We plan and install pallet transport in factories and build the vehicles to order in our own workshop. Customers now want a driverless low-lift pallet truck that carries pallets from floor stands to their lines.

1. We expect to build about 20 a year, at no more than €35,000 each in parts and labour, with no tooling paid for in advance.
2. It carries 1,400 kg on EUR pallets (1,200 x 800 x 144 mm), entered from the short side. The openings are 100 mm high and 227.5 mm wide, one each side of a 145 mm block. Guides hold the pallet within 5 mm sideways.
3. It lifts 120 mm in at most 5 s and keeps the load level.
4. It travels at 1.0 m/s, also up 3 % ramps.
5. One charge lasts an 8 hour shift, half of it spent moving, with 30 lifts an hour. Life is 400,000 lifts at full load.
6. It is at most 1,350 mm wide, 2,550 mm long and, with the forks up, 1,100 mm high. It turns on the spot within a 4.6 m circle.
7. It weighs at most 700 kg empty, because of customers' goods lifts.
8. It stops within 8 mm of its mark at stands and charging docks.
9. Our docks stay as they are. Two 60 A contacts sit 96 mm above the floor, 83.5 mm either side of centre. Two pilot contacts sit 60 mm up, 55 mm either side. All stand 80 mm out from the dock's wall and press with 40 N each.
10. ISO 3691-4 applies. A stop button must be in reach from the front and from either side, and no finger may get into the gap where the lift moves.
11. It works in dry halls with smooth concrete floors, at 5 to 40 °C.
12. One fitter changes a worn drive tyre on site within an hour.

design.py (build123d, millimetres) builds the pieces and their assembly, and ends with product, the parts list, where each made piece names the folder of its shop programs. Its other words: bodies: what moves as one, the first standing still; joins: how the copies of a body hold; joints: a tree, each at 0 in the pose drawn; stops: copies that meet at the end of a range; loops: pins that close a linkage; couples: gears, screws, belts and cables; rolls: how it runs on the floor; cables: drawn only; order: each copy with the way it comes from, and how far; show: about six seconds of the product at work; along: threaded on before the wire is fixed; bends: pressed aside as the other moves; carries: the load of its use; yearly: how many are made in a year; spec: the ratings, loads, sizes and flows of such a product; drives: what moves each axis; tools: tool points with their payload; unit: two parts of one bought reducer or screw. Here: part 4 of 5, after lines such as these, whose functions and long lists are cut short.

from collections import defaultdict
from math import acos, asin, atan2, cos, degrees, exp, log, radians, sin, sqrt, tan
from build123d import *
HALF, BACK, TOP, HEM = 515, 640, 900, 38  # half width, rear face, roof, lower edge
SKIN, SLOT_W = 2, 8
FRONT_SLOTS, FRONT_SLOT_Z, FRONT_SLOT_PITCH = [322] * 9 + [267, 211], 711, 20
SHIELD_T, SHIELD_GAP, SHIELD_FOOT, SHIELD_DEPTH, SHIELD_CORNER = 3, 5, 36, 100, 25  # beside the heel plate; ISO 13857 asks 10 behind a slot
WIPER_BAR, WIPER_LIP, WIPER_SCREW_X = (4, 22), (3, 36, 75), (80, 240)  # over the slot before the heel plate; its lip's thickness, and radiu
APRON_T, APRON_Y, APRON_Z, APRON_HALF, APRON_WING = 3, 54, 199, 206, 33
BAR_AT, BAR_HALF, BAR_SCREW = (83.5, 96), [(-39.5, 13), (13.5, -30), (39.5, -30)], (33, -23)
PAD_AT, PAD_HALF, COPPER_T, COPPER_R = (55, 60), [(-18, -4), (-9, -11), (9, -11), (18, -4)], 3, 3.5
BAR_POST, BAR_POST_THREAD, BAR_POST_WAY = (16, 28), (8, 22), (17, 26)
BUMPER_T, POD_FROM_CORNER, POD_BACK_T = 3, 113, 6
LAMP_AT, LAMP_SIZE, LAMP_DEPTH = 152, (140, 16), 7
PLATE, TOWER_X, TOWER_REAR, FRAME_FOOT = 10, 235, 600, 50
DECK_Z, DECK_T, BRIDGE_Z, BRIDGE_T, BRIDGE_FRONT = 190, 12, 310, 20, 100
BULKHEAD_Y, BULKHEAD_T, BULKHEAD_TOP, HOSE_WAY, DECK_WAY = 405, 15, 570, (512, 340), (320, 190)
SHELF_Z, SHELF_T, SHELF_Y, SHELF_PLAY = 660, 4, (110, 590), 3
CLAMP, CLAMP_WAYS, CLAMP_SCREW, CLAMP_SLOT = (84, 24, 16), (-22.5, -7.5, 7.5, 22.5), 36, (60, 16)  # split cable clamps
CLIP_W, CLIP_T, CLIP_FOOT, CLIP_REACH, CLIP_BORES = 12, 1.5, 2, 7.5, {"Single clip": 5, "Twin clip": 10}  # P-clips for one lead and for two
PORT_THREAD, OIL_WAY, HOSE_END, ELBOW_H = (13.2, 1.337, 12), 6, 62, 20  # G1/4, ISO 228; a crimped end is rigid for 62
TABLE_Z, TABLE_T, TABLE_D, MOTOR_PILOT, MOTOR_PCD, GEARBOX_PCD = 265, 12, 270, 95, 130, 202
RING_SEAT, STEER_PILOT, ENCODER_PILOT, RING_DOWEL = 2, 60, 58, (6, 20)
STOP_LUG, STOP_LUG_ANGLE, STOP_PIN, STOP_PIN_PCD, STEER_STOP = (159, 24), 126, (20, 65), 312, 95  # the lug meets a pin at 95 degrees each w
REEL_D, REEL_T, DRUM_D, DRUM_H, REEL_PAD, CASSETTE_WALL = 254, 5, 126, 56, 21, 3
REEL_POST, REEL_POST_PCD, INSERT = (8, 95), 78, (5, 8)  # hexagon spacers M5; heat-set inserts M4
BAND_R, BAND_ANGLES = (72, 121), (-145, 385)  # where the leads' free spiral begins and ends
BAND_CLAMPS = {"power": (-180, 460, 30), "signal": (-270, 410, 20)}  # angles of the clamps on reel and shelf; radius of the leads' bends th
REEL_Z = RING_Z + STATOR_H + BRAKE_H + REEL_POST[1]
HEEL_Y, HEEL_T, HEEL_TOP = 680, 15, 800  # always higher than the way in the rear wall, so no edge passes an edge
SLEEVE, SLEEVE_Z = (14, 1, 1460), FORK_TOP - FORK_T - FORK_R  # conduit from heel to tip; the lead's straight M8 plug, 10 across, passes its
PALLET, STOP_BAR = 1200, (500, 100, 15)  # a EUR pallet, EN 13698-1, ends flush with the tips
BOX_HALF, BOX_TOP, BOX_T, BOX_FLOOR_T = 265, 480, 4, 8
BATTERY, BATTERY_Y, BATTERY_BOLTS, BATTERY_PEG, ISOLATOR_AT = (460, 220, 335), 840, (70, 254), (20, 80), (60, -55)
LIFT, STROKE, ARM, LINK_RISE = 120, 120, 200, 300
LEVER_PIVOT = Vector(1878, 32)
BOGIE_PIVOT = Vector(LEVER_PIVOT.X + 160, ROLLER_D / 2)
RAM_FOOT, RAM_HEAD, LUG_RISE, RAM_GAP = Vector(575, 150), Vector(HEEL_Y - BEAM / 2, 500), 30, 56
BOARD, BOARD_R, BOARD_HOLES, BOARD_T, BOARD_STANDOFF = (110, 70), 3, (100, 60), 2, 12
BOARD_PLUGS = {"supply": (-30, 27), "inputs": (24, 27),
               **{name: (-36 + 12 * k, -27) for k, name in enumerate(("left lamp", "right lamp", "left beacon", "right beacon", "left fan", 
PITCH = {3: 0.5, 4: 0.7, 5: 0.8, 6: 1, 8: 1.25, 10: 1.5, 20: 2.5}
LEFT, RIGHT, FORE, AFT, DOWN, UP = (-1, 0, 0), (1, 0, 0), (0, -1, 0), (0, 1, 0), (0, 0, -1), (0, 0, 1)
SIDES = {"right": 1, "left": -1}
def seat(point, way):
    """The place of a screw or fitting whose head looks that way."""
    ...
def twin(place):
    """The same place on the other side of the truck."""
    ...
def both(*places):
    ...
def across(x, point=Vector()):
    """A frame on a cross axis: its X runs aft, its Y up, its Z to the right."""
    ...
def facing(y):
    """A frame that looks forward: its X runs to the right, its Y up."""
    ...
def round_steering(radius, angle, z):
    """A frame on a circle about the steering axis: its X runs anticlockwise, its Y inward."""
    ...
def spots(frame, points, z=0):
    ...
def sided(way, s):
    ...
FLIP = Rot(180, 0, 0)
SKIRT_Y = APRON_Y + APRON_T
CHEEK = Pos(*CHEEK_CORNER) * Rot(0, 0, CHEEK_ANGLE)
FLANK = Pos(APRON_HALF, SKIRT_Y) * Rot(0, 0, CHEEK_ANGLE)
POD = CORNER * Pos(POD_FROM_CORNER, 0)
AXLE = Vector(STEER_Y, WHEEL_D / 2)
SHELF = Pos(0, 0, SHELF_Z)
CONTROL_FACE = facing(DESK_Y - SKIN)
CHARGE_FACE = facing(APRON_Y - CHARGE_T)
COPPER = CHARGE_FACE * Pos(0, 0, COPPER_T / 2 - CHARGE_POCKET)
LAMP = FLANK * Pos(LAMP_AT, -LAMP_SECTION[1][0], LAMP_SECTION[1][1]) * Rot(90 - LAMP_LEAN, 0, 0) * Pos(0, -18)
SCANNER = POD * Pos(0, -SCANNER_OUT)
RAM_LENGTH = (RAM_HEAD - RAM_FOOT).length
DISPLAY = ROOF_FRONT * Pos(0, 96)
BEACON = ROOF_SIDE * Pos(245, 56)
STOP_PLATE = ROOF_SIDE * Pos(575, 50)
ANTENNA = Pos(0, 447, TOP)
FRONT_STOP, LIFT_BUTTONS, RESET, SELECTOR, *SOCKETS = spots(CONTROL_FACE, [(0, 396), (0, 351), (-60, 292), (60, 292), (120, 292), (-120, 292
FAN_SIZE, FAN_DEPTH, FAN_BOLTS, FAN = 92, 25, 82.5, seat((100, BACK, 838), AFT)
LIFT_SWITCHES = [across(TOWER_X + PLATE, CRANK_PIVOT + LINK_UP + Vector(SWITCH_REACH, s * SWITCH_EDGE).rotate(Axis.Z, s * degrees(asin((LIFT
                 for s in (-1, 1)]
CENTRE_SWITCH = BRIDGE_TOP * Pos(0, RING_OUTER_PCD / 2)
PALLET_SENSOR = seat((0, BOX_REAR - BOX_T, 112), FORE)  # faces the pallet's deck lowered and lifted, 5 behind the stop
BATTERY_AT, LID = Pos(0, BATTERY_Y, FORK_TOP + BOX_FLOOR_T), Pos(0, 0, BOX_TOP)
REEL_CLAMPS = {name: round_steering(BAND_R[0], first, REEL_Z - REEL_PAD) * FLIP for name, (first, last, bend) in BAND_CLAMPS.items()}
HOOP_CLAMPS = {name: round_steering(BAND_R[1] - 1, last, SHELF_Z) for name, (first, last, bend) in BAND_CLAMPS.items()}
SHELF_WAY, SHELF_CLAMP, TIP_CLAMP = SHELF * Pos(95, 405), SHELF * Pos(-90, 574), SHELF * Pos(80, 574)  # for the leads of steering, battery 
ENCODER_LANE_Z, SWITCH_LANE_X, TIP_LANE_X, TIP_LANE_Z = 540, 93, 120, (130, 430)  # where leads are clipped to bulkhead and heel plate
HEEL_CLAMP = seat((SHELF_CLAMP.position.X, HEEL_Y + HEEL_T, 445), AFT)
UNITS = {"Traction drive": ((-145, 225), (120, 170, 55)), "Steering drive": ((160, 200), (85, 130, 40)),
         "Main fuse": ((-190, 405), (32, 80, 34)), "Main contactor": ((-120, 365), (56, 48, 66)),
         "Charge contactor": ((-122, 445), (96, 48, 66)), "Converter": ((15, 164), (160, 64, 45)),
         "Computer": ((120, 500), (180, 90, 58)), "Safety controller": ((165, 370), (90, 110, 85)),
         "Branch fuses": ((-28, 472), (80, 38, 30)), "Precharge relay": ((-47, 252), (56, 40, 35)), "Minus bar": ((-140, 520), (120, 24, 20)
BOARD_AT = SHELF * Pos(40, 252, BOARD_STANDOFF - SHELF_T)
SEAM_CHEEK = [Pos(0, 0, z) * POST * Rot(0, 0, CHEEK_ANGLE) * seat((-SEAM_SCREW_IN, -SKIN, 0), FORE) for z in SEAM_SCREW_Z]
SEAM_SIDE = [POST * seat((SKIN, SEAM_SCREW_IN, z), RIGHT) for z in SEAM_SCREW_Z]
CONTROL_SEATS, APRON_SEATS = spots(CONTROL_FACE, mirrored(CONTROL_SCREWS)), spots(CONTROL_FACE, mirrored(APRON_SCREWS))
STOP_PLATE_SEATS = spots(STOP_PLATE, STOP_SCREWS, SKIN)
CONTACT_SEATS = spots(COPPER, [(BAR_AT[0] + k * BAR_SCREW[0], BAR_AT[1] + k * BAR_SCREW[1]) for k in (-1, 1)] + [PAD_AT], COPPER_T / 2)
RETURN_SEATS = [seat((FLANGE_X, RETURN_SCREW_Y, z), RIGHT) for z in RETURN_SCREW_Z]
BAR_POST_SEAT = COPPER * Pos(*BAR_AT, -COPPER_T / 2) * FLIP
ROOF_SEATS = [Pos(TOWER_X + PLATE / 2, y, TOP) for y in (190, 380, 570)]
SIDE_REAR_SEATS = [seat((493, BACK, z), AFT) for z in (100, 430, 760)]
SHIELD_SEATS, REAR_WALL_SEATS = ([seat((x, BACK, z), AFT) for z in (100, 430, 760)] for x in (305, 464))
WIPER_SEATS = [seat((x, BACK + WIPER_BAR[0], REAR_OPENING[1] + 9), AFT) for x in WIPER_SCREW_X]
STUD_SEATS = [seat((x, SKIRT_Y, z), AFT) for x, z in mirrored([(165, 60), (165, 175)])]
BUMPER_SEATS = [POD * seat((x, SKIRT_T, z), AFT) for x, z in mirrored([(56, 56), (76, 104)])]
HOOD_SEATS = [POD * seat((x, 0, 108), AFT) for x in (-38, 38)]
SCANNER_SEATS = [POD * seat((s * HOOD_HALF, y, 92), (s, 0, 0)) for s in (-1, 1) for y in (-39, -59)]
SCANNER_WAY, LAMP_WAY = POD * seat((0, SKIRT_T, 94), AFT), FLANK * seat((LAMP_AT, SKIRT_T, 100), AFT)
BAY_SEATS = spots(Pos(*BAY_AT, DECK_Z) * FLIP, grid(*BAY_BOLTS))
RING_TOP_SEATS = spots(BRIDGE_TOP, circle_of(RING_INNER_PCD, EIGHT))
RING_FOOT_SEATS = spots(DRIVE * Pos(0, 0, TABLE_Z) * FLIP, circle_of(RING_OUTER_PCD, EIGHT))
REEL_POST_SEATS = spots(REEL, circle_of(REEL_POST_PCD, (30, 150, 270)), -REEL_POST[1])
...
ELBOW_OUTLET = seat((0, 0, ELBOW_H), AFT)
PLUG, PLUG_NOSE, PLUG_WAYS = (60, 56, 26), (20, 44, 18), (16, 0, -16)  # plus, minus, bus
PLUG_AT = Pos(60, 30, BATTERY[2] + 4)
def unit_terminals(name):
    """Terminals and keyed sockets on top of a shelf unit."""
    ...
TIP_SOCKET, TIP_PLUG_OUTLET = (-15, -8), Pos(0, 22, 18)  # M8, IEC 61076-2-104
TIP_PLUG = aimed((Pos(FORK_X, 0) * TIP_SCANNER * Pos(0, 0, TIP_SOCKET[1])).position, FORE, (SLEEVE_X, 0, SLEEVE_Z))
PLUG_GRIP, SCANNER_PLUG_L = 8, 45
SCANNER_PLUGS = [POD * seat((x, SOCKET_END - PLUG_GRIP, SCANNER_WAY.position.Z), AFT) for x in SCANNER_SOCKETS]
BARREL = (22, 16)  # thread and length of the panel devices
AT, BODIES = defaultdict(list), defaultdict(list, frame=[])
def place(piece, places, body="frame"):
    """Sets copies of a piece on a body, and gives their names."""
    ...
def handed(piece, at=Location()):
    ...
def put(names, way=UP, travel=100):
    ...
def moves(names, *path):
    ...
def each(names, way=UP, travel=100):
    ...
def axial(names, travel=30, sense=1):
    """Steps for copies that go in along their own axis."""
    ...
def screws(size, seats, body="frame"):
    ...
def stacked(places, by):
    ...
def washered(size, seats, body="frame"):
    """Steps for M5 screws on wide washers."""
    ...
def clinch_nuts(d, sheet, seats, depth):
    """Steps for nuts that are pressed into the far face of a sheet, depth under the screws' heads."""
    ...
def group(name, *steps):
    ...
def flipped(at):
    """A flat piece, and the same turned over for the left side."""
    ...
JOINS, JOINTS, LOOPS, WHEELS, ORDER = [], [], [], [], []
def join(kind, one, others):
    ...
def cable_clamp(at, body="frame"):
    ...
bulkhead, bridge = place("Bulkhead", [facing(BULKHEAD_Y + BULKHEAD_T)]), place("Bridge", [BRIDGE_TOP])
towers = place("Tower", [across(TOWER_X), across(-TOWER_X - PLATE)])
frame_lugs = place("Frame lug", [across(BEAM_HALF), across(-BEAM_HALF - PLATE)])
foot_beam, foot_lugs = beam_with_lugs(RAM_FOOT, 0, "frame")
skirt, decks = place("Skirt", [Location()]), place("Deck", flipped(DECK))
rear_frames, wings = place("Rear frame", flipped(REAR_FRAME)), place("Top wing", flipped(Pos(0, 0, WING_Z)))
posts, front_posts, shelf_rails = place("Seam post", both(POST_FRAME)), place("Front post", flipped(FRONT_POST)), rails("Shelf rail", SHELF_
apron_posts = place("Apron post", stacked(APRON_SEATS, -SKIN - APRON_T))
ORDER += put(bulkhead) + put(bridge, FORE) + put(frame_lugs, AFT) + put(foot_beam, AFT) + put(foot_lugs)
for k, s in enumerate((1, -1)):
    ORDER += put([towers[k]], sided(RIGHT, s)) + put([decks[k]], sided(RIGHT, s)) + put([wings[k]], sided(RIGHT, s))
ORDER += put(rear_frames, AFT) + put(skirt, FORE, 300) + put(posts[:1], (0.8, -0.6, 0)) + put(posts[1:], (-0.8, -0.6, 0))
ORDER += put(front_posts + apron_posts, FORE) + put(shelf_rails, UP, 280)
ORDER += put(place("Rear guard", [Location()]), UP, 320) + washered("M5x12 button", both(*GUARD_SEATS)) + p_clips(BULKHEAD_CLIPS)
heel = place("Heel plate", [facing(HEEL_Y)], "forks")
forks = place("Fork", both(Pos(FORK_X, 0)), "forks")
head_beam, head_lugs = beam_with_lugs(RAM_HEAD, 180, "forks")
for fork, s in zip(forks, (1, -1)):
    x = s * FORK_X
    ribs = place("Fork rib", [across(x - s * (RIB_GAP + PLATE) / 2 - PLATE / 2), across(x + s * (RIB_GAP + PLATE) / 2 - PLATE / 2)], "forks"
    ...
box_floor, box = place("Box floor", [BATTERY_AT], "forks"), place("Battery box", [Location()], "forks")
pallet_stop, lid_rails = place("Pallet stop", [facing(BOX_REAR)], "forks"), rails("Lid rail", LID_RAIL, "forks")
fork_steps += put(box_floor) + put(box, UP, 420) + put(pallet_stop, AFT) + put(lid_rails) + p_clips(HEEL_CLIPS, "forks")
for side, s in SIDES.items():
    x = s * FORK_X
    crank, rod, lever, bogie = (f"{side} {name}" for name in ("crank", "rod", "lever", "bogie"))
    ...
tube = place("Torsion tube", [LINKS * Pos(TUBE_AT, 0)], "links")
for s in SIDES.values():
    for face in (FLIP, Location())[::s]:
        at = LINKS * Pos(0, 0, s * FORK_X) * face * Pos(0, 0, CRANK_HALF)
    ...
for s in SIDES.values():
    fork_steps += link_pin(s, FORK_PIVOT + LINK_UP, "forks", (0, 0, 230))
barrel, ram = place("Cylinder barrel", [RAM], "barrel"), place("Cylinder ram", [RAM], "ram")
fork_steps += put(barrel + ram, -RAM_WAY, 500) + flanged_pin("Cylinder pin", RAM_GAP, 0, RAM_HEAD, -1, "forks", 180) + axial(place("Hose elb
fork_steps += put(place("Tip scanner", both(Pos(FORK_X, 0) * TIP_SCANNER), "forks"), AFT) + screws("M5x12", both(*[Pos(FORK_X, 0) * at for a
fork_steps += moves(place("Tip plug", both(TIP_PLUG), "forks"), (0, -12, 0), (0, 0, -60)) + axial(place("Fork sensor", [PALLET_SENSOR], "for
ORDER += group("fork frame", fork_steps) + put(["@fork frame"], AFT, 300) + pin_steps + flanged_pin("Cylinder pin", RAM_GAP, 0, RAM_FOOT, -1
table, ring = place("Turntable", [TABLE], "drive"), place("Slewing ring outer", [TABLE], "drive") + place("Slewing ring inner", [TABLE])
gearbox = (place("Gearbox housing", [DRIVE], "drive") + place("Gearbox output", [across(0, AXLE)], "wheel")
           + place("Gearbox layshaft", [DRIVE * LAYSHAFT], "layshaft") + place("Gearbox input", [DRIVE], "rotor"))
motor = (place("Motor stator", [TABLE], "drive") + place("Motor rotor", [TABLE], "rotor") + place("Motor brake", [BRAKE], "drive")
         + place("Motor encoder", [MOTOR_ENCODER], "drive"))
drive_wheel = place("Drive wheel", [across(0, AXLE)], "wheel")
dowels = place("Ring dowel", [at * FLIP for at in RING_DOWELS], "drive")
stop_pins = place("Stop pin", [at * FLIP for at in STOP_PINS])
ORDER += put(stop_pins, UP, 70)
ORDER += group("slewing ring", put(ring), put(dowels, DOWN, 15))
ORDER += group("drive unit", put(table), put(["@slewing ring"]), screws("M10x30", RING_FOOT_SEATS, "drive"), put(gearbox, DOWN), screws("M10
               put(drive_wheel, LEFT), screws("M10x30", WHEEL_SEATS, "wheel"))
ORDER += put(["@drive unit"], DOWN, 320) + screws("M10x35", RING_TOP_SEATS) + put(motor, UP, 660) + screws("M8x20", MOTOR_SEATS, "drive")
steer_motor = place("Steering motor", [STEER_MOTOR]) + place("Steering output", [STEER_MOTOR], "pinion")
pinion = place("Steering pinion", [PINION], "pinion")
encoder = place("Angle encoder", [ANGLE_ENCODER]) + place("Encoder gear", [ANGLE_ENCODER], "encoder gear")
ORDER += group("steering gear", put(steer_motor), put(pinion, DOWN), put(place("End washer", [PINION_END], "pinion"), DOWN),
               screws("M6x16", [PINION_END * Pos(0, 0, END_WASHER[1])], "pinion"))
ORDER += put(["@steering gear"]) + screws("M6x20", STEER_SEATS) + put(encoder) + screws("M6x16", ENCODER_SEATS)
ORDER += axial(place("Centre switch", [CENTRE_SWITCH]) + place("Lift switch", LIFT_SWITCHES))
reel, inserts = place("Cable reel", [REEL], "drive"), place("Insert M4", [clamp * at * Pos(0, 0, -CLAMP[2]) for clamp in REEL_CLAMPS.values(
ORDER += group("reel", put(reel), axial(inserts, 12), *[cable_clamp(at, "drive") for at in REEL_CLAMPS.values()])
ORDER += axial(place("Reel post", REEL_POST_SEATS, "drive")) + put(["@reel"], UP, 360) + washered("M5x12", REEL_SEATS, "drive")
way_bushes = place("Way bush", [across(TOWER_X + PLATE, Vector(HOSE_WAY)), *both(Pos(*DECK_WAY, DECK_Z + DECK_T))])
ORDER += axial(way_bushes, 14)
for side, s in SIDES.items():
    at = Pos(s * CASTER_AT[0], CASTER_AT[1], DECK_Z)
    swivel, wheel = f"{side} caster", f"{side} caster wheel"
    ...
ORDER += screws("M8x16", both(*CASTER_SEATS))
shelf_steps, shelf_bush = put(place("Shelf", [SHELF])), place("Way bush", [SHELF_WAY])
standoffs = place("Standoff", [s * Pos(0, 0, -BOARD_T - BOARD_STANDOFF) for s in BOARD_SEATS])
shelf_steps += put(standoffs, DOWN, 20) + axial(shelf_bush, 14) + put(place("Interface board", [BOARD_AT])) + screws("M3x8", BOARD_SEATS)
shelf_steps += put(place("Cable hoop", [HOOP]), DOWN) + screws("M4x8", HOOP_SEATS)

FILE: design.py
for name, (at, size) in UNITS.items():
    shelf_steps += put(place(name, [SHELF * Pos(*at)])) + screws("M4x8", UNIT_SEATS[name])
ORDER += group("shelf", shelf_steps) + put(["@shelf"], UP, 320) + screws("M6x16", both(*SHELF_SEATS))
ORDER += moves(place("Power pack", [BAY]), (0, 0, 120), (300, 0, 0)) + screws("M8x25", BAY_SEATS) + axial(place("Hose end", [BAY * PACK_PORT]), 85)
for clamp in (*HOOP_CLAMPS.values(), SHELF_CLAMP, TIP_CLAMP):
    ORDER += cable_clamp(clamp)
ORDER += cable_clamp(HEEL_CLAMP, "forks")
battery, battery_plug = place("Battery", [BATTERY_AT], "forks"), place("Battery plug", [BATTERY_AT * PLUG_AT], "forks")
join("press", battery[0], battery_plug)
ORDER += put(battery, UP, 420) + screws("M8x16", BATTERY_SEATS, "forks") + moves(battery_plug, (-25, 0, 0), (0, 0, 80))
ORDER += put(place("Box lid", [LID], "forks")) + screws("M6x12 button", both(*LID_SEATS), "forks")

apron, studs = place("Apron", [Location()]), place("Weld stud", STUD_SEATS)
join("weld", apron[0], studs)
behind = lambda places: [at * Pos(0, 0, -SKIN) for at in places]
operators = place("Double button", [LIFT_BUTTONS]) + place("Reset button", [RESET]) + place("Selector", [SELECTOR]) + place("Socket", SOCKETS)
ORDER += group("control plate", put(place("Control plate", [CONTROL_FACE])), put(place("Stop body", [FRONT_STOP]) + place("Stop head", [FRONT_STOP]), FORE), axial(operators),
               axial(place("Contact block", behind([FRONT_STOP, LIFT_BUTTONS, RESET, SELECTOR])) + place("Ring nut", behind(SOCKETS)), 30, -1))
apron_steps = put(apron) + put(studs, AFT, 25) + clinch_nuts(4, apron[0], CONTROL_SEATS, SKIN + APRON_T) + put(["@control plate"], FORE) + screws("M4x8 button", CONTROL_SEATS)

# The charging current runs in copper only: bar, silver-brazed post, lug. The M5 screws just hold bars and pads.
charging_bars, bar_posts = place("Charging bar", flipped(COPPER * Pos(*BAR_AT))), place("Bar post", both(BAR_POST_SEAT))
for side, bar, post in zip(SIDES, charging_bars, bar_posts):
    join("solder", bar, [post])
    ORDER += group(f"{side} bar", put([bar]), put([post], AFT))
insulator_seats = both(*[seat((at.position.X, SKIRT_Y, at.position.Z), AFT) for at in CONTACT_SEATS])
washer_seats = stacked(insulator_seats, INSULATOR[-1][1])
bar_lug = seat((BAR_POST_SEAT * Pos(0, 0, BAR_POST[1])).position, AFT) * Rot(0, 0, 180)
pad_lug = washer_seats[2] * Pos(0, 0, WIDE_WASHER[1] + NUT_M5[2]) * Rot(0, 0, 135)
apron_steps += axial(place("Insulator", insulator_seats), 12) + put(place("Charging plate", [CHARGE_FACE]), FORE)
apron_steps += each([f"@{side} bar" for side in SIDES], FORE) + put(place("Pilot pad", both(COPPER * Pos(*PAD_AT))), FORE) + screws("M5x30 button", both(*CONTACT_SEATS))
apron_steps += axial(place("Wide washer", washer_seats), 20) + axial(place("Nut M5", stacked(washer_seats, WIDE_WASHER[1])), 20)
apron_steps += axial(place("Bar lug", both(bar_lug)) + place("Pad lug", both(pad_lug)), 14) + axial(place("Nut M5", stacked(both(pad_lug), LUG_T)), 14)
apron_steps += axial(place("Spring washer", stacked(both(bar_lug), LUG_T)), 14) + screws("M8x20", stacked(both(bar_lug), LUG_T + SPRING_WASHER[1]))

# ---- Bumpers, TIG welded and dressed, with scanners; the lamps' bead of sealant is not drawn
bars = {name: handed(name, FLANK) for name in ("lamp bar", "guard bar", "end plate")}
for k, (side, s) in enumerate(SIDES.items()):
    own = lambda at: at if s > 0 else twin(at)
    out, inward = sided(-Plane(POD).y_dir, s), sided(-Plane(FLANK).x_dir, s)
    wall, lid, back = place("Pod wall", [own(POD)]), place("Pod lid", [own(POD)]), place("Pod back", [own(POD * facing(0))])
    lamp_bar, guard_bar, end_plate = (names[k] for names in bars.values())
    lamp = place("Lamp", [own(LAMP)])
    join("weld", wall[0], [*lid, *back, lamp_bar, guard_bar])
    join("weld", end_plate, [lamp_bar, guard_bar])
    join("glue", lamp_bar, lamp)
    scanner = place("Scanner base", [own(SCANNER)]) + place("Scanner optics", [own(SCANNER)])
    hood = place("Scanner hood", [own(POD)])
    ORDER += group(f"{side} scanner", put(hood), clinch_nuts(6, hood[0], [own(at) for at in HOOD_SEATS], POD_BACK_T + BUMPER_T),
                   put(scanner, out, 150), screws("M4x10 button", [own(at) for at in SCANNER_SEATS]))
    ORDER += group(f"{side} bumper", put(wall), put(back), put(lid), each([lamp_bar, guard_bar, end_plate], inward), axial(lamp, 12),
                   put([f"@{side} scanner"]), screws("M6x16", [own(at) for at in HOOD_SEATS]))
    ORDER += put([f"@{side} bumper"], out) + screws("M6x10", [own(at) for at in BUMPER_SEATS])
cable_bushes = place("Cable bush", both(LAMP_WAY))
join("press", skirt[0], cable_bushes)
ORDER += axial(cable_bushes, 16) + axial(place("Scanner plug", both(*SCANNER_PLUGS)), 14)

# ---- Covers; the slot backings are bonded with acrylic tape, and the fans are drawn as one piece
cheeks, cheek_backings = handed("cheek", CHEEK), place("Cheek backing", flipped(CHEEK * facing(1.5 * SKIN)))
front = place("Front panel", [Location()])
front_backing = place("Front backing", [facing(1.5 * SKIN) * Pos(0, FRONT_SLOT_Z - FRONT_SLOT_PITCH * (len(FRONT_SLOTS) - 1) / 2)])
join("glue", front[0], front_backing)
ORDER += group("front panel", put(front), put(front_backing, AFT)) + put(["@front panel"], FORE, 150) + screws("M5x8", both(*RETURN_SEATS))
for k, (side, s) in enumerate(SIDES.items()):
    join("glue", cheeks[k], [cheek_backings[k]])
    ORDER += group(f"{side} cheek", put([cheeks[k]]), put([cheek_backings[k]], AFT)) + moves([f"@{side} cheek"], (8 * s, 0, 0), (0, -150, 0))
ORDER += screws("M5x8 button", both(*SEAM_CHEEK))
# The apron hangs on its four plain studs, and comes off by four screws from outside with every other cover in place
ORDER += group("apron", apron_steps) + put(["@apron"], FORE, 150) + screws("M4x16 button", APRON_SEATS)
sides = handed("side panel")
ORDER += moves(sides[:1], (0, 20, 0), (100, 0, 0)) + moves(sides[1:], (0, 20, 0), (-100, 0, 0)) + screws("M5x8 button", both(*SEAM_SIDE, *SIDE_REAR_SEATS))
ORDER += group("rear wall", put(place("Rear wall", [facing(BACK)])), put(place("Fan", both(FAN)), FORE), screws("M4x35 button", both(*FAN_SEATS)),
               axial(place("Nut M4", [at * FLIP * Pos(0, 0, SKIN + FAN_DEPTH) for at in both(*FAN_SEATS)]), 12),
               clinch_nuts(4, "Rear wall-1", both(*WIPER_SEATS), WIPER_BAR[0] + SKIN), put(place("Wiper", [WIPER]), AFT), screws("M4x8", both(*WIPER_SEATS)))
ORDER += put(["@rear wall"], UP, 900) + screws("M5x8 button", both(*REAR_WALL_SEATS))
ORDER += put(place("Side shield", flipped(SHIELD)), AFT, 120) + washered("M5x12 button", both(*stacked(SHIELD_SEATS, SHIELD_T)))
roof_stops = both(STOP_PLATE * Pos(0, 0, SKIN))
roof_steps = put(place("Roof", [Location()])) + clinch_nuts(4, "Roof-1", both(*STOP_PLATE_SEATS), 2 * SKIN)
roof_steps += each(place("Stop plate", flipped(STOP_PLATE * Pos(0, 0, SKIN / 2)))) + screws("M4x8 button", both(*STOP_PLATE_SEATS))
roof_steps += axial(place("Stop body", roof_stops) + place("Stop head", roof_stops) + place("Beacon", both(BEACON)) + place("Antenna", [ANTENNA]) + place("Display", [DISPLAY]))
roof_steps += axial(place("Contact block", behind(both(STOP_PLATE))) + place("Ring nut", behind([*both(BEACON), ANTENNA])) + place("Display nut", behind([DISPLAY])), 30, -1)
ORDER += group("roof", roof_steps) + put(["@roof"], UP, 150) + washered("M5x12 button", both(*ROOF_SEATS))

# ================================================================ Cables
# 48 V rail: battery 100 Ah with its isolator and plug, main fuse 125 A, minus bar. Behind the main contactor: traction drive (100 A peak),
#   steering drive (30 A fuse) and power pack (80 A fuse); the precharge relay fills their capacitors through 47 ohm before it closes.
#   Before it: the converter (10 A fuse), and the charging bars (60 A, 80 A fuse), both poles through the monitored charge contactor.
# 24 V rail: converter, 12 A, switched on by the selector, to the computer, the safety controller, the logic of both drives and the
#   interface board (3 A fuse).
# Traction drive: encoder, and motor (35 A rated, 94 A peak) by three 16 mm2 cores on M6 studs. Steering drive: motor and encoder.
#   Both on CAN from the computer.
# Computer: the contours of both corner scanners by Ethernet, from which it finds its place; display, antenna, angle encoder, battery bus
#   and the two sockets.
# Safety controller: three stop buttons, two corner scanners and two tip scanners on two channels; speed and steering angle from the second
#   outputs of both safety encoders, by which it picks the fields and holds 0.3 m/s forks first; buttons, selector, pilot pads, lift, centre
#   and pallet sensors; the contactors' mirror contacts; the brake's release switch. It switches both contactors, the precharge relay, the
#   pack's start contactor, the drives' torque, both poles of the lowering valve and both poles of the brake's coil (24 V, 1.25 A), so a stop
#   cuts every drive and the lowering, and drops the brake. It gives no torque while the brake stands open unbidden, as on its hand release.
# Interface board: low-side switches for lamps, beacons and fans.

CABLES, TAKEN, LOOP_Z = [], defaultdict(int), 330
PLUS, MINUS, POWER, SIGNAL = "#c0281e rubber", "black rubber", "#e07818 rubber", "#70747a rubber"


def run(d, *corners, body="frame"):
    """Straight runs between corners, joined by bends."""
    corners = [c.position if isinstance(c, Location) else Vector(c) for c in corners]
    ways = [(b - a).normalized() for a, b in zip(corners, corners[1:])]
    points = [(corners[0], ways[0])]
    for k in range(1, len(ways)):
        room = [(corners[j + 1] - corners[j]).length * (0.9 if j in (0, len(ways) - 1) else 0.48) for j in (k - 1, k)]
        reach = min(max(4 * d, 20) * max(tan(radians(ways[k - 1].get_angle(ways[k]) / 2)), 0.5), *room)
        points += [(corners[k] - ways[k - 1] * reach, ways[k - 1]), (corners[k] + ways[k] * reach, ways[k])]
    return [[body, list(p), list(way)] for p, way in (*points, (corners[-1], ways[-1]))]


def cable(d, finish, *runs):
    CABLES.append({"d": d, "finish": finish, "through": [point for part in runs for point in part]})


def terminal(unit, number=None):
    """A terminal of a shelf unit; the next free one if none is named."""
    if number is None:
        number, TAKEN[unit] = TAKEN[unit], TAKEN[unit] + 1
    at, size = UNITS[unit]
    return (SHELF * Pos(*at) * Pos(*unit_terminals(unit)[number], size[2] + 10)).position


def plug(name):
    return (BOARD_AT * Pos(*BOARD_PLUGS[name], BOARD_T)).position


def at_height(point, z):
    return Vector(*tuple(point)[:2], z)


def lead(d, finish, start, level, *corners):
    """A cable that rises from a terminal to its level over the shelf, and from there follows its corners."""
    cable(d, finish, run(d, start, at_height(start, level), *corners))


def drop(d, finish, start, level, end, *more):
    """The same, coming down on its end."""
    lead(d, finish, start, level, at_height(end, level), end, *more)


def mirror_x(points, s):
    return [sided(p.position if isinstance(p, Location) else p, s) for p in points]


def clamped(clamp, way):
    return (clamp * Pos(CLAMP_WAYS[way], 0)).position


def hanging(d, start, level, top, rise):
    """A lead's way from a terminal through a clamp in the shelf, and the loop in which it hangs to the fork frame; this rolls up as the forks rise."""
    fall = at_height(top, rise.Z)
    return (run(d, start, at_height(start, level), at_height(top, level), at_height(top, SHELF_Z - 20))
            + [["forks", list(fall), list(DOWN)], ["forks", list((fall + rise) / 2 - (0, 0, (rise - fall).length / 2)), list(AFT)]])


def to_box(d, finish, start, level, way, *corners):
    """A lead from the shelf to the battery box, 600 long between its clamps."""
    top, heel = clamped(SHELF_CLAMP, way), clamped(HEEL_CLAMP, way)
    rise = Vector(top.X, HEEL_Y - 35, LOOP_Z)
    cable(d, finish, hanging(d, start, level, top, rise), run(d, rise, at_height(rise, heel.Z), *corners, body="forks"))


fused, switched = terminal("Main fuse", 1), terminal("Main contactor", 2)
for way, (d, finish, start, level) in enumerate(((11, PLUS, terminal("Main fuse", 0), 825), (11, MINUS, terminal("Minus bar"), 775), (5, SIGNAL, terminal("Computer"), 800))):
    end = (BATTERY_AT * PLUG_AT * Pos(-PLUG[0], PLUG_WAYS[way], PLUG[2] / 2)).position
    to_box(d, finish, start, level, way, (clamped(HEEL_CLAMP, way).X, end.Y, end.Z), end)
behind_battery = BATTERY_Y + BATTERY[1] / 2 + 22
to_box(4, SIGNAL, terminal("Safety controller"), 812, 3, Vector(clamped(HEEL_CLAMP, 3).X, BATTERY_Y - 90, HEEL_CLAMP.position.Z), (-150, BATTERY_Y - 90, 465), (-150, behind_battery, 465),
       (0, behind_battery, 200), (0, behind_battery, PALLET_SENSOR.position.Z), PALLET_SENSOR * Pos(0, 0, 40))
drop(11, PLUS, fused, 795, terminal("Main contactor", 0))
drop(11, PLUS, switched, 806, terminal("Traction drive", 8))
drop(11, MINUS, terminal("Minus bar"), 858, terminal("Traction drive", 7))
drop(4, PLUS, terminal("Main contactor", 0), 770, terminal("Precharge relay", 0))
drop(4, PLUS, switched, 762, terminal("Precharge relay", 2))
for way, source in enumerate((fused, fused, switched, switched)):
    drop(8, PLUS, source, 774 + 9 * way, terminal("Branch fuses", way))
drop(6, PLUS, terminal("Branch fuses", 6), 762, terminal("Steering drive", 2))
drop(6, MINUS, terminal("Minus bar"), 772, terminal("Steering drive", 5))
pack_plus, pack_minus, pack_start, pack_valve = (s.position for s in (BAY * Pos(*p) for p in PACK_TERMINALS))
drop(8, PLUS, terminal("Branch fuses", 7), 815, pack_plus)
drop(8, MINUS, terminal("Minus bar"), 848, pack_minus)
drop(4, PLUS, terminal("Branch fuses", 4), 768, terminal("Converter"))
drop(4, MINUS, terminal("Minus bar"), 830, terminal("Converter"))
bar_end, pad_end = ((at * Pos(0, reach, LUG_T + barrel / 2)).position for at, (_, barrel, reach) in ((bar_lug, BAR_LUG), (pad_lug, PAD_LUG)))
drop(9, PLUS, terminal("Branch fuses", 5), 784, terminal("Charge contactor", 4))
drop(9, MINUS, terminal("Minus bar"), 784, terminal("Charge contactor", 0))
# The apron's leads arch high over the shelf, which is the slack to draw it 120 forward and undo them
drop(9, PLUS, terminal("Charge contactor", 3), 812, bar_end)
drop(9, MINUS, terminal("Charge contactor", 1), 822, sided(bar_end, -1))
for end, level in ((terminal("Computer"), 794), (terminal("Safety controller"), 794), (plug("supply"), 752), (terminal("Traction drive", 6), 756), (terminal("Steering drive", 6), 750)):
    drop(6, MINUS, terminal("Converter"), level, end)
drop(6, SIGNAL, terminal("Safety controller"), 785, plug("inputs"))
drop(6, SIGNAL, terminal("Safety controller"), 808, terminal("Computer"))
drop(5, SIGNAL, terminal("Safety controller"), 820, terminal("Main contactor", 1))
drop(5, SIGNAL, terminal("Safety controller"), 798, terminal("Charge contactor", 2))
drop(4, SIGNAL, terminal("Safety controller"), 780, terminal("Precharge relay", 1))
drop(5, SIGNAL, terminal("Safety controller"), 836, terminal("Traction drive", 5))
drop(5, SIGNAL, terminal("Safety controller"), 785, terminal("Steering drive", 4))
drop(5, SIGNAL, terminal("Computer"), 850, terminal("Traction drive", 4))
drop(5, SIGNAL, terminal("Computer"), 825, terminal("Steering drive", 3))
drop(4, SIGNAL, terminal("Safety controller"), 792, pack_start)
drop(5, MINUS, terminal("Safety controller"), 800, pack_valve)

# The traction motor's seven leads are laced into an upright band, which stands on the reel's floor like a clock spring, clamped at both ends.
# Its free spiral is 870 long: at the steering stops 850 would lie tight on the drum, and 910 against the hoop.
def band_point(angle, z, body):
    growth, share = log(BAND_R[1] / BAND_R[0]), (angle - BAND_ANGLES[0]) / (BAND_ANGLES[1] - BAND_ANGLES[0])
    at = Plane(round_steering(BAND_R[0] * exp(growth * min(max(share, 0), 1)), angle, z))
    return [body, list(at.origin), list((at.x_dir - at.y_dir * (0 < share < 1) * growth / radians(BAND_ANGLES[1] - BAND_ANGLES[0])).normalized())]


def in_band(d, finish, socket, clamps, way, z, level, end):
    first, last, bend = BAND_CLAMPS[clamps]
    first, last = first + degrees((CLAMP_WAYS[way] + bend) / BAND_R[0]), last + degrees((CLAMP_WAYS[way] - bend) / BAND_R[1])
    low, top = clamped(REEL_CLAMPS[clamps], way), clamped(HOOP_CLAMPS[clamps], way)
    below = [["drive", list(socket.position), list(UP)]] if Plane(socket).z_dir.Z > 0.99 else run(d, socket, at_height(low, socket.position.Z), low - (0, 0, CLAMP[2]), body="drive")[:-1]
    cable(d, finish, below, run(d, low - (0, 0, CLAMP[2]), at_height(low, z - bend), body="drive"),
          [band_point(a, z, "drive") for a in (first, *range(45 * round(first / 45) + 45, 46, 45))],
          [band_point(a, z, "frame") for a in (*range(180, 45 * round(last / 45), 45), last)],
          run(d, at_height(top, z + bend), at_height(top, level), at_height(end, level), end))


band_top = REEL_Z + REEL_T
for d, finish, socket, clamps, way, level, end in (*[(9, POWER, TABLE * POWER_GLANDS[k], "power", k, 790 - 10 * k, terminal("Traction drive", k)) for k in (2, 1, 0)],
                                                   (4, SIGNAL, BRAKE * RELEASE_SOCKET, "signal", 3, 778, terminal("Safety controller")),
                                                   (6, SIGNAL, MOTOR_ENCODER * ENCODER_GLANDS[1], "signal", 2, 755, terminal("Traction drive", 3)),
                                                   (6, SIGNAL, MOTOR_ENCODER * ENCODER_GLANDS[0], "signal", 1, 790, terminal("Safety controller")),
                                                   (5, MINUS, BRAKE * COIL_SOCKET, "signal", 0, 783, terminal("Safety controller"))):
    in_band(d, finish, socket, clamps, way, band_top + d / 2, level, end)
    band_top += d

# The steering's leads stay outside the hoop; those of angle encoder and centre switch are clipped to the bulkhead
single_out, twin_out = (clip_way(piece).position.Z for piece in CLIP_BORES)
under, way_at = SHELF_Z - 35, SHELF_WAY.position
routes = []
for d, finish, number, level, x, (dx, dy) in ((8, POWER, 0, 760, 14, (11, 2)), (6, SIGNAL, 1, 748, -14, (2, 7))):
    socket, bush = (STEER_MOTOR * Pos(x, 0, 239)).position, way_at + (dx, dy, 0)
    routes.append((d, finish, terminal("Steering drive", number), level, [at_height(bush, under), at_height(socket, under), socket]))
for unit, level, socket, k in zip(("Computer", "Safety controller"), (775, 783), spots(ANGLE_ENCODER, ENCODER_SOCKETS, 62), (1, -1)):
    lane = Vector(SWITCH_LANE_X - 7.5 - 2.5 * k, BULKHEAD_Y - twin_out, ENCODER_LANE_Z + 2.5 * k)
    routes.append((5, SIGNAL, terminal(unit), level, [lane, (socket.position.X, lane.Y, lane.Z), at_height(socket.position, lane.Z), socket]))
socket = (CENTRE_SWITCH * Pos(0, 0, 40)).position
routes.append((4, SIGNAL, terminal("Safety controller"), 788, [Vector(SWITCH_LANE_X, BULKHEAD_Y - single_out, socket.Z + 30), socket + (0, 0, 30), socket]))
for d, finish, start, level, corners in routes:
    lead(d, finish, start, level, at_height(corners[0], level), *corners)

for device, depth, unit, x in ((FRONT_STOP, 44 + SKIN, "Safety controller", 0), (LIFT_BUTTONS, 44 + SKIN, "Safety controller", 16), (RESET, 44 + SKIN, "Safety controller", -66),
                               (SELECTOR, 44 + SKIN, "Safety controller", 66), (SELECTOR, 44 + SKIN, "Converter", 58),
                               (SOCKETS[0], BARREL[1], "Computer", 120), (SOCKETS[1], BARREL[1], "Computer", -120)):
    end = (device * Pos(0, 0, -depth)).position
    lead(5, SIGNAL, terminal(unit), 800, (x, 92, 800), (x, 92, end.Z + 60), (end.X, 92, end.Z), end)
lead(5, SIGNAL, terminal("Computer"), 815, (DISPLAY * Pos(0, 0, -50)), DISPLAY * Pos(0, 0, -20))
lead(4, MINUS, terminal("Computer"), 850, ANTENNA * Pos(0, 0, -50), ANTENNA * Pos(0, 0, -BARREL[1]))
for k, switch in enumerate(LIFT_SWITCHES):
    end = (switch * Pos(0, 0, 40)).position
    bend = end + (36 - 12 * k, 0, 0)
    lead(4, SIGNAL, terminal("Safety controller"), 795, (205, 500, 795), (bend.X, 520, 795), (bend.X, end.Y, 700), bend, end)

for side, s in SIDES.items():
    lead(3, MINUS, terminal("Safety controller"), 790, *mirror_x([at_height(pad_end - (14, 0, 0), 790), pad_end + (-14, 0, 14), pad_end], s))
    for unit, level, at, (dx, dy) in zip(("Safety controller", "Computer"), (792, 802), SCANNER_PLUGS, ((8, -4), (4, 9))):
        down = Vector(DECK_WAY[0] + dx, DECK_WAY[1] + dy)
        lead(6, SIGNAL, terminal(unit), level, *mirror_x([(200, 320, level), at_height(down, level), at_height(down, at.position.Z),
                                                           at * Pos(0, 0, SCANNER_PLUG_L + 35), at * Pos(0, 0, SCANNER_PLUG_L)], s))
    lead(4, MINUS, plug(f"{side} lamp"), 810, *mirror_x([(200, 300, 810), (DECK_WAY[0] - 6, DECK_WAY[1] - 6, 810), (DECK_WAY[0] - 6, DECK_WAY[1] - 6, 100),
                                                       FLANK * Pos(LAMP_AT, 10, 100), LAMP * Pos(0, 0, -LAMP_DEPTH)], s))
    lead(4, MINUS, plug(f"{side} beacon"), 835, *mirror_x([BEACON * Pos(0, 0, -42), BEACON * Pos(0, 0, -BARREL[1])], s))
    lead(5, SIGNAL, terminal("Safety controller"), 815, *mirror_x([(200, 490, 815), (280, 510, 815), STOP_PLATE * Pos(0, 0, -72), STOP_PLATE * Pos(0, 0, -44 - SKIN)], s))
    fan_lead = FAN.position + (-30, -SKIN - FAN_DEPTH, -41)
    lead(3, MINUS, plug(f"{side} fan"), fan_lead.Z, *mirror_x([fan_lead + (0, -40, 0), fan_lead], s))

# The tip scanners' leads hang in a loop from the shelf's clamp to clips on the heel plate, and run from there in a steel conduit to each tip
tip_end = (TIP_PLUG * TIP_PLUG_OUTLET).position
for way, s in zip((1, 2), SIDES.values()):
    rise, lane = Vector(TIP_CLAMP.position.X - 2.5 * s, HEEL_Y - twin_out, LOOP_Z), Vector(TIP_LANE_X + 2.5 * s, HEEL_Y - twin_out)
    arch, mouth = TIP_LANE_Z[1] + 40 + 2.5 * s, Vector(s * SLEEVE_X, HEEL_Y - 25, SLEEVE_Z)
    to_mouth = ([at_height(lane, TIP_LANE_Z[0] + 45)] if s > 0 else [at_height(lane, TIP_LANE_Z[0]), *[(x, HEEL_Y - single_out, TIP_LANE_Z[0]) for x in (80, -80)]])
    cable(5, SIGNAL, hanging(5, terminal("Safety controller"), 788, clamped(TIP_CLAMP, way), rise),
          run(5, rise, at_height(rise, arch), at_height(lane, arch), *to_mouth, at_height(mouth, TIP_LANE_Z[0]), mouth, (mouth.X, tip_end.Y, SLEEVE_Z), sided(tip_end, s), body="forks"))

# Pressure hose 1SC DN6, EN 857, 225 bar, least radius 75: straight through the tower, then one quarter turn of radius 88 to the cylinder's elbow
hose_ends = [Plane(at * Pos(0, 0, HOSE_END)) for at in (BAY * PACK_PORT, HOSE_ELBOW * ELBOW_OUTLET)]
hose_bend = hose_ends[1].origin - HOSE_CORNER
hose_turn = Vector(hose_bend.length, 0, 0)
cable(12, MINUS, [["frame", list(hose_ends[0].origin), list(LEFT)], ["barrel", list(HOSE_CORNER + hose_turn), list(LEFT)],
                  ["barrel", list(HOSE_CORNER + (hose_turn + hose_bend) * (1 - sqrt(0.5))), list((hose_bend - hose_turn).normalized())],
                  ["barrel", list(hose_ends[1].origin), list(-hose_ends[1].z_dir)]])

# ================================================================ Pieces

GREY, RED, SILVER, FORK_GREY = "#4c4c4c paint", "#f5282d paint", "#ccd3da paint", "#bcc5cd paint"
S235, S355, DC01, ALLOY = "mild steel S235", "structural steel S355", "steel DC01", "alloy steel 42CrMo4"
STAINLESS, ACETAL = "stainless steel 304", "acetal (POM)"

MADE = {
    (DC01, GREY): ["Roof", "Right cheek", "Left cheek", "Right side panel", "Left side panel", "Rear wall", "Rear guard", "Side shield", "Box lid"],
    (DC01, RED): ["Front panel", "Apron"],
    (S235, GREY): ["Skirt", "Tower", "Bulkhead", "Bridge", "Deck", "Rear frame", "Top wing", "Seam post", "Front post", "Apron post", "Shelf rail"],
    (S355, None): ["Frame lug", "Cross beam", "Cylinder lug"],
    (S235, SILVER): ["Pod wall", "Pod lid", "Pod back", "Right lamp bar", "Left lamp bar", "Right guard bar", "Left guard bar", "Right end plate", "Left end plate", "Scanner hood"],
    (S355, FORK_GREY): ["Fork", "Fork rib", "Heel plate", "Pivot block", "Inner pivot block", "Tip plate"],
    (S235, FORK_GREY): ["Cable sleeve", "Battery box", "Box floor", "Pallet stop", "Lid rail"],
    (S355, RED): ["Lever plate", "Bogie plate", "Right crank plate", "Left crank plate", "Link plate", "Torsion tube"],
    (S355, "zinc steel"): ["Turntable", "Push rod", "Rod head", "Link spacer", "Spacer ring", "End washer", "Shaft keeper"],
    (ALLOY, "steel"): ["Pivot pin", "Cylinder pin", "Crank rod pin", "Lever rod pin", "Bogie pin", "Lever shaft", "Roller axle", "Rod eye", "Steering pinion"],
    (STAINLESS, "stainless steel"): ["Control plate", "Stop plate"],
    ("galvanised steel DX51D", "zinc steel"): ["Shelf"],
    ("acrylic", "#d4d4d4 plastic"): ["Front backing", "Cheek backing"],
    (ACETAL, "#303030 plastic"): ["Charging plate", "Insulator"],
    ("PA12", "#d8d8d4 plastic"): ["Cable reel", "Cable hoop"],
    ("copper", "copper"): ["Charging bar", "Pilot pad", "Bar post"],
    ("FR4", "green plastic"): ["Interface board"],
}
SCREW_STANDARDS = {"": "ISO4762", "button": "ISO7380", "countersunk": "ISO10642", "set": "ISO4026"}


def screw_size(piece):
    _, size, *kind = piece.split()
    return (SCREW_STANDARDS["".join(kind)], *map(int, size[1:].split("x")))


def thread(male, d, start, end, pitch=None):
    return {"male": male, "d": d, "pitch": pitch or PITCH[d], "from": list(start), "to": list(end)}


def tapped(seats, frame, d, start, depth):
    return [thread(False, d, *[(frame.inverse() * s * Pos(0, 0, -z)).position for z in (start, start + depth)]) for s in seats]


def port_thread(male, at=Location()):
    d, pitch, length = PORT_THREAD
    return thread(male, d, at.position, (at * Pos(0, 0, -length - 2 * (not male))).position, pitch)


def bought(name, finish, grams, material="steel", threads=None):
    return {"bought": name, "finish": finish, "material": material, "grams": grams, **({"threads": threads} if threads else {})}


def panel_device(name, finish, grams):
    return bought(name, finish, grams, "PA6", [thread(True, BARREL[0], (0, 0, 0), (0, 0, -BARREL[1]), 1.5)])


def barrel_sensor(name, d, reach, grams):
    return bought(name, "stainless steel", grams, "brass", [thread(True, d, (0, 0, 0), (0, 0, -reach), 1)])


SENSOR_REACH = {"Fork sensor": (18, BOX_T + STOP_BAR[2] - 5), "Centre switch": (12, BRIDGE_T + 1), "Lift switch": (12, PLATE + 2)}
GEARBOX = "bevel-helical wheel gearbox 30:1, oil filled, taper roller bearings, lip seals"
MOTOR = "brushless servo motor 48 V 1.5 kW 3000 rpm with M6 terminal studs, 16 Nm spring brake 24 V 30 W with locking hand release and release switch, and two-output safety encoder"
SLEWING = "four-point ball slewing ring 160 x 285 x 35, outer teeth m2.5 z112, lip sealed"
STEERING = "servo gear motor 48 V 400 W with encoder and planetary gearbox 50:1"
ANGLE = "absolute safety slewing ring encoder 24 V, CANopen and safe SSI, with measuring gear m2.5 z20"
CASTER = "sprung swivel castor 100 x 48, polyurethane, 400 kg, 190 high, spring 40 N/mm set to 0.8 kN, hard stops after 12 mm of rise, height adjustable 10 mm each way"
CYLINDER = "single-acting hydraulic cylinder 45/32 x 120, 160 bar, rod seal and wiper"
SCANNER_NAME = "safety laser scanner 24 V 7 W, 275 degrees, with Ethernet output of the contour"
STOP = "emergency stop button 22 mm, twist release"
BLACK, DARK = "black plastic", "#4a4a4c plastic"
BOUGHT = {
    "Gearbox housing": bought(GEARBOX, "grey paint", 15000, "cast iron"),
    "Gearbox output": bought(GEARBOX, "steel", 3700, threads=tapped(WHEEL_SEATS, across(0, AXLE), 10, 14, 18)),
    "Gearbox layshaft": bought(GEARBOX, "steel", 1300), "Gearbox input": bought(GEARBOX, "steel", 130),
    "Motor stator": bought(MOTOR, "black paint", 6500), "Motor rotor": bought(MOTOR, "steel", 3200),
    "Motor brake": bought(MOTOR, "zinc steel", 2000, threads=tapped(REEL_POST_SEATS, BRAKE, 5, 0, 10)), "Motor encoder": bought(MOTOR, "aluminium", 250, "aluminium"),
    "Drive wheel": bought("polyurethane drive wheel 230 x 75 on an iron centre, 5 holes PCD 80", "#a5581e plastic", 8500, "cast iron"),
    "Slewing ring outer": bought(SLEWING, "blackened steel", 5400, threads=tapped(RING_FOOT_SEATS, TABLE, 10, TABLE_T, 22)),
    "Slewing ring inner": bought(SLEWING, "steel", 4200, threads=tapped(RING_TOP_SEATS, TABLE, 10, BRIDGE_T - RING_SEAT, 22 + RING_SEAT)),
    "Steering motor": bought(STEERING, "black paint", 4600), "Steering output": bought(STEERING, "steel", 650, threads=tapped([PINION_END], STEER_MOTOR, 6, 0.5, 16)),
    "Angle encoder": bought(ANGLE, "aluminium", 420, "aluminium"), "Encoder gear": bought(ANGLE, "white plastic", 70, ACETAL),
    "Caster plate": bought(CASTER, "zinc steel", 1100), "Caster fork": bought(CASTER, "zinc steel", 2100), "Caster wheel": bought(CASTER, "#a5581e plastic", 1200, "cast iron"),
    "Cylinder barrel": bought(CYLINDER, "black paint", 3000, threads=[port_thread(False, CYLINDER_PORT)]), "Cylinder ram": bought(CYLINDER, "chrome", 2800),
    "Power pack": bought("hydraulic power pack 48 V 1.2 kW 4 L/min with tank, contactor, check, relief and 24 V lowering valve", "#30405a paint", 15000,
                         threads=[*tapped(BAY_SEATS, BAY, 8, DECK_T, 14), port_thread(False, PACK_PORT)]),
    "Hose end": bought("straight stud G1/4 with swivel nut and crimped hose end DN6", "zinc steel", 90, threads=[port_thread(True)]),
    "Hose elbow": bought("adjustable elbow G1/4 with swivel nut and crimped hose end DN6", "zinc steel", 130, threads=[port_thread(True)]),
    "Battery": bought("LiFePO4 battery 48 V 100 Ah in a steel case with hoisting eyes, protection board (BMS), thermistors, fuse, isolator and socket", "#2b2f36 paint", 70000),
    "Battery plug": bought("keyed battery plug 175 A, two poles and bus contacts", "#2a5db0 plastic", 200, "PC"),
    "Load roller": bought("polyurethane load roller 82 x 60 on a steel core, for 6204 bearings, 550 kg", "#8a4a1c plastic", 830),
    "Bearing inner ring": {"bought": "BEARING 6204"}, "Bearing outer ring": {"bought": "BEARING 6204"},
    "Flanged bush": bought("wrapped flanged bush 25 x 28 x 21.5, bronze and PTFE", "bronze", 26, "phosphor bronze"),
    "Link bush": bought("wrapped flanged bush 25 x 28 x 11.5, bronze and PTFE", "bronze", 16, "phosphor bronze"),
    "Bogie bush": bought("wrapped flanged bush 20 x 23 x 11.5, bronze and PTFE", "bronze", 12, "phosphor bronze"),
    "Rod bush": bought("wrapped bush 25 x 28 x 30, bronze and PTFE", "bronze", 30, "phosphor bronze"),
    "Head bush": bought("wrapped bush 22 x 25 x 25, bronze and PTFE", "bronze", 22, "phosphor bronze"),
    "Shim": bought("shim ring DIN 988 25 x 35 x 2", "steel", 7),
    "Traction drive": bought("servo drive 48 V 100 A peak with M6 power studs, 24 V logic supply and safe torque off", "aluminium", 1800, "aluminium"),
    "Steering drive": bought("servo drive 48 V 30 A peak with 24 V logic supply and safe torque off", "aluminium", 700, "aluminium"),
    "Precharge relay": bought("precharge relay 48 V 5 A, 24 V coil, with resistor 47 ohm 50 W", "aluminium", 180, "aluminium"),
    "Minus bar": bought("covered busbar 150 A, six studs", BLACK, 150, "PA6"),
    "Main fuse": bought("fuse 125 A 80 V in its holder", BLACK, 160, "PA6"),
    "Branch fuses": bought("fuse holder, four ways, 58 V: 10 A, 80 A, 30 A and 80 A", BLACK, 160, "PA6"),
    "Main contactor": bought("contactor 48 V 200 A, 24 V coil, with mirror contact", BLACK, 450, "PA6"),
    "Charge contactor": bought("two-pole contactor 48 V 100 A, 24 V coil, with mirror contact", BLACK, 700, "PA6"),
    "Converter": bought("isolated DC converter 48 V to 24 V 300 W, current limited, with remote on/off", "aluminium", 800, "aluminium"),
    "Computer": bought("fanless navigation computer 24 V 25 W with network switch, radio and CAN", "#30343a paint", 1600, "aluminium"),
    "Safety controller": bought("safety controller 24 V 6 W with speed and angle monitor and pulse-tested two-pole outputs of 2 A", "#e8c415 plastic", 700, "PC"),
    "Fan": bought("fan 92 x 25, 24 V 3 W", BLACK, 110, "PBT-GF30"),
    "Fork sensor": barrel_sensor("photoelectric sensor M18, 24 V", *SENSOR_REACH["Fork sensor"], 60),
    "Tip scanner": bought("flat safety multibeam scanner 24 V 3 W, 150 degrees, 1.1 m field", "#c9b416 plastic", 200, "PC",
                          [thread(True, 8, *[(0, 0, z) for z in TIP_SOCKET], 1)]),
    "Tip plug": bought("angled M8 plug, four poles, moulded on its lead", BLACK, 8, "PA6", [thread(False, 8, (0, 0, 0), (0, 0, TIP_SOCKET[1] - TIP_SOCKET[0]), 1)]),
    "Centre switch": barrel_sensor("inductive sensor M12 x 58, 24 V", *SENSOR_REACH["Centre switch"], 35),
    "Lift switch": barrel_sensor("inductive sensor M12 x 50, 24 V, 4 mm range", *SENSOR_REACH["Lift switch"], 30),
    "Scanner base": bought(SCANNER_NAME, "#18181c paint", 600, "aluminium",
                           tapped(SCANNER_SEATS, SCANNER, 4, BUMPER_T, 10) + [thread(True, 12, *[(SCANNER.inverse() * at * Pos(0, 0, z)).position for z in (0, PLUG_GRIP)], 1) for at in SCANNER_PLUGS]),
    "Scanner plug": bought("straight M12 plug, moulded on its lead", BLACK, 15, "PA6", [thread(False, 12, (0, 0, 0), (0, 0, PLUG_GRIP), 1)]),
    "Scanner optics": bought(SCANNER_NAME, "#28262c plastic", 150, "PC"),
    "Lamp": bought("LED strip lamp 24 V 3 W, white", "white plastic", 45, "PC"),
    "Stop body": panel_device(STOP, "#e6d81e plastic", 20), "Stop head": bought(STOP, "#c8282d plastic", 12, "PA6"),
    "Double button": panel_device("double push button 22 mm, lift and lower", "#303032 plastic", 25),
    "Reset button": panel_device("push button 22 mm, red", "#b02025 plastic", 18),
    "Selector": panel_device("selector switch 22 mm, off, auto, manual", "#303032 plastic", 22),
    "Socket": panel_device("panel socket 22 mm with spring flap, RJ45", DARK, 25),
    "Beacon": panel_device("LED beacon with sounder 24 V 2 W, smoked dome", "#28282a plastic", 70),
    "Antenna": panel_device("WLAN puck antenna", DARK, 60),
    "Contact block": bought("screw-on contact block, two channels, 24 V 3 A", BLACK, 30, "PA6", [thread(False, BARREL[0], (0, 0, 0), (0, 0, -18), 1.5)]),
    "Ring nut": bought("ring nut M22 x 1.5", BLACK, 3, "PA6", [thread(False, BARREL[0], (0, 0, 0), (0, 0, -6), 1.5)]),
    "Display": bought("colour display 4.3 inch with keys, 24 V 3 W, CAN", "#555557 plastic", 220, "PC", [thread(True, 52, (0, 0, 0), (0, 0, -20), 1.5)]),
    "Display nut": bought("ring nut M52 x 1.5", BLACK, 8, "PA6", [thread(False, 52, (0, 0, 0), (0, 0, -6), 1.5)]),
    "Cable bush": bought("nylon cable bush 30 x 26", BLACK, 3, "PA6"), "Way bush": bought("nylon cable bush 40 x 34", BLACK, 5, "PA6"),
    "Cable clamp": bought("split cable entry with strain relief, four ways to 12 mm", BLACK, 30, "PA6"),
    **{piece: bought(f"rubber-lined P-clip DIN 3016, {d} x {CLIP_W}", "zinc steel", d) for piece, d in CLIP_BORES.items()},
    "Reel post": bought("hexagon spacer M5 x 95, male and female", "zinc steel", 40, threads=[thread(True, 5, (0, 0, 0), (0, 0, -8)), *tapped([Pos(0, 0, REEL_POST[1])], Location(), 5, 0, 10)]),
    "Wiper": bought("wiper strip, EPDM lip 3 x 47 on a steel bar, 568 long", "black rubber", 450, "rubber EPDM"),
    "Bar lug": bought("tube cable lug 16 mm2 M8", "copper", 8, "copper"), "Pad lug": bought("ring cable lug 1.5 mm2 M5", "copper", 2, "copper"),
    "Spring washer": bought("conical spring washer DIN 6796 M8", "zinc steel", 3),  # drawn pressed flat
    "Wide washer": bought("wide washer ISO 7093 M5", "zinc steel", 1), "Insert M4": {"bought": "INSERT M4x8"},
    "Ring dowel": {"bought": "ISO2338 {}x{}".format(*RING_DOWEL)}, "Stop pin": {"bought": "ISO2338 {}x{}".format(*STOP_PIN)},
    "Clinch nut M4": {"bought": "CLINCH M4"}, "Clinch nut M6": {"bought": "CLINCH M6"},
    "Weld stud": bought("plain weld stud ISO 13918 UT 6 x 16", "steel", 3),
    "Standoff": {"bought": f"STANDOFF M3x{BOARD_STANDOFF}"},
    "Nut M4": {"bought": "ISO10511 M4"}, "Nut M5": {"bought": "ISO4032 M5"},
    "Setting nut": {"bought": "ISO4032 M20"}, "Lock nut": {"bought": "ISO4035 M20"},
    **{piece: {"bought": "{} M{}x{}".format(*screw_size(piece)), **({"finish": "stainless steel"} if piece.endswith("button") else {})}
       for piece in AT if piece.startswith("Screw") and AT[piece]},
}
PIECES = {name: {"folder": name.lower().replace(" ", "_"), "material": material, "finish": finish or GREY} for (material, finish), names in MADE.items() for name in names} | BOUGHT
PIECES["Lid rail"]["folder"] = PIECES["Shelf rail"]["folder"] = "rail"


def lift_to(stroke):
    """A step of the lift; the floor keeps the bogies level while the levers swing down."""
    to_foot = RAM_FOOT - (RAM_HEAD - SPAN)
    crank = atan2(to_foot.Y, to_foot.X) + acos((ARM ** 2 + to_foot.length ** 2 - (RAM_LENGTH + stroke) ** 2) / (2 * ARM * to_foot.length))
    rise, lever = ARM * sin(crank) - SPAN.Y, BOGIE_PIVOT - LEVER_PIVOT
    swing = round(degrees(acos((lever.Y - rise) / lever.length) - acos(lever.Y / lever.length)), 2)
    return {"move": {"lift": stroke, "right bogie": swing, "left bogie": swing}, "seconds": 0.22, "steady": True}


def copies(piece, shape):
    return [at * shape for at in AT[piece]]


def fasteners(size):
    return copies(f"Screw {size}", make_screw(*screw_size(f"Screw {size}")))


if __name__ == "__main__":
    assembly = Compound(children=[
        *copies("Roof", make_roof()),  # Roof
        *copies("Right cheek", make_right_cheek()),  # Right cheek
        *copies("Left cheek", make_left_cheek()),  # Left cheek
        *copies("Right side panel", make_right_side_panel()),  # Right side panel
        *copies("Left side panel", make_left_side_panel()),  # Left side panel
        *copies("Rear wall", make_rear_wall()),  # Rear wall
        *copies("Rear guard", make_rear_guard()),  # Rear guard
        *copies("Side shield", make_side_shield()),  # Side shield
        *copies("Box lid", make_box_lid()),  # Box lid
        *copies("Front panel", make_front_panel()),  # Front panel
        *copies("Apron", make_apron()),  # Apron
        *copies("Skirt", make_skirt()),  # Skirt
        *copies("Tower", make_tower()),  # Tower
        *copies("Bulkhead", make_bulkhead()),  # Bulkhead
        *copies("Bridge", make_bridge()),  # Bridge
        *copies("Deck", make_deck()),  # Deck
        *copies("Rear frame", make_rear_frame()),  # Rear frame
        *copies("Top wing", make_top_wing()),  # Top wing
        *copies("Seam post", make_seam_post()),  # Seam post
        *copies("Front post", make_front_post()),  # Front post
        *copies("Apron post", make_apron_post()),  # Apron post
        *copies("Shelf rail", make_rail()),  # Shelf rail
        *copies("Frame lug", make_frame_lug()),  # Frame lug
        *copies("Cross beam", make_cross_beam()),  # Cross beam
        *copies("Cylinder lug", make_cylinder_lug()),  # Cylinder lug
        *copies("Pod wall", make_pod_wall()),  # Pod wall
        *copies("Pod lid", make_pod_lid()),  # Pod lid
        *copies("Pod back", make_pod_back()),  # Pod back
        *copies("Right lamp bar", make_right_lamp_bar()),  # Right lamp bar
        *copies("Left lamp bar", make_left_lamp_bar()),  # Left lamp bar
        *copies("Right guard bar", make_right_guard_bar()),  # Right guard bar
        *copies("Left guard bar", make_left_guard_bar()),  # Left guard bar
        *copies("Right end plate", make_right_end_plate()),  # Right end plate
        *copies("Left end plate", make_left_end_plate()),  # Left end plate
        *copies("Scanner hood", make_scanner_hood()),  # Scanner hood
        *copies("Fork", make_fork()),  # Fork
        *copies("Fork rib", make_fork_rib()),  # Fork rib
        *copies("Heel plate", make_heel_plate()),  # Heel plate
        *copies("Pivot block", make_pivot_block()),  # Pivot block
        *copies("Inner pivot block", make_inner_pivot_block()),  # Inner pivot block
        *copies("Tip plate", make_tip_plate()),  # Tip plate
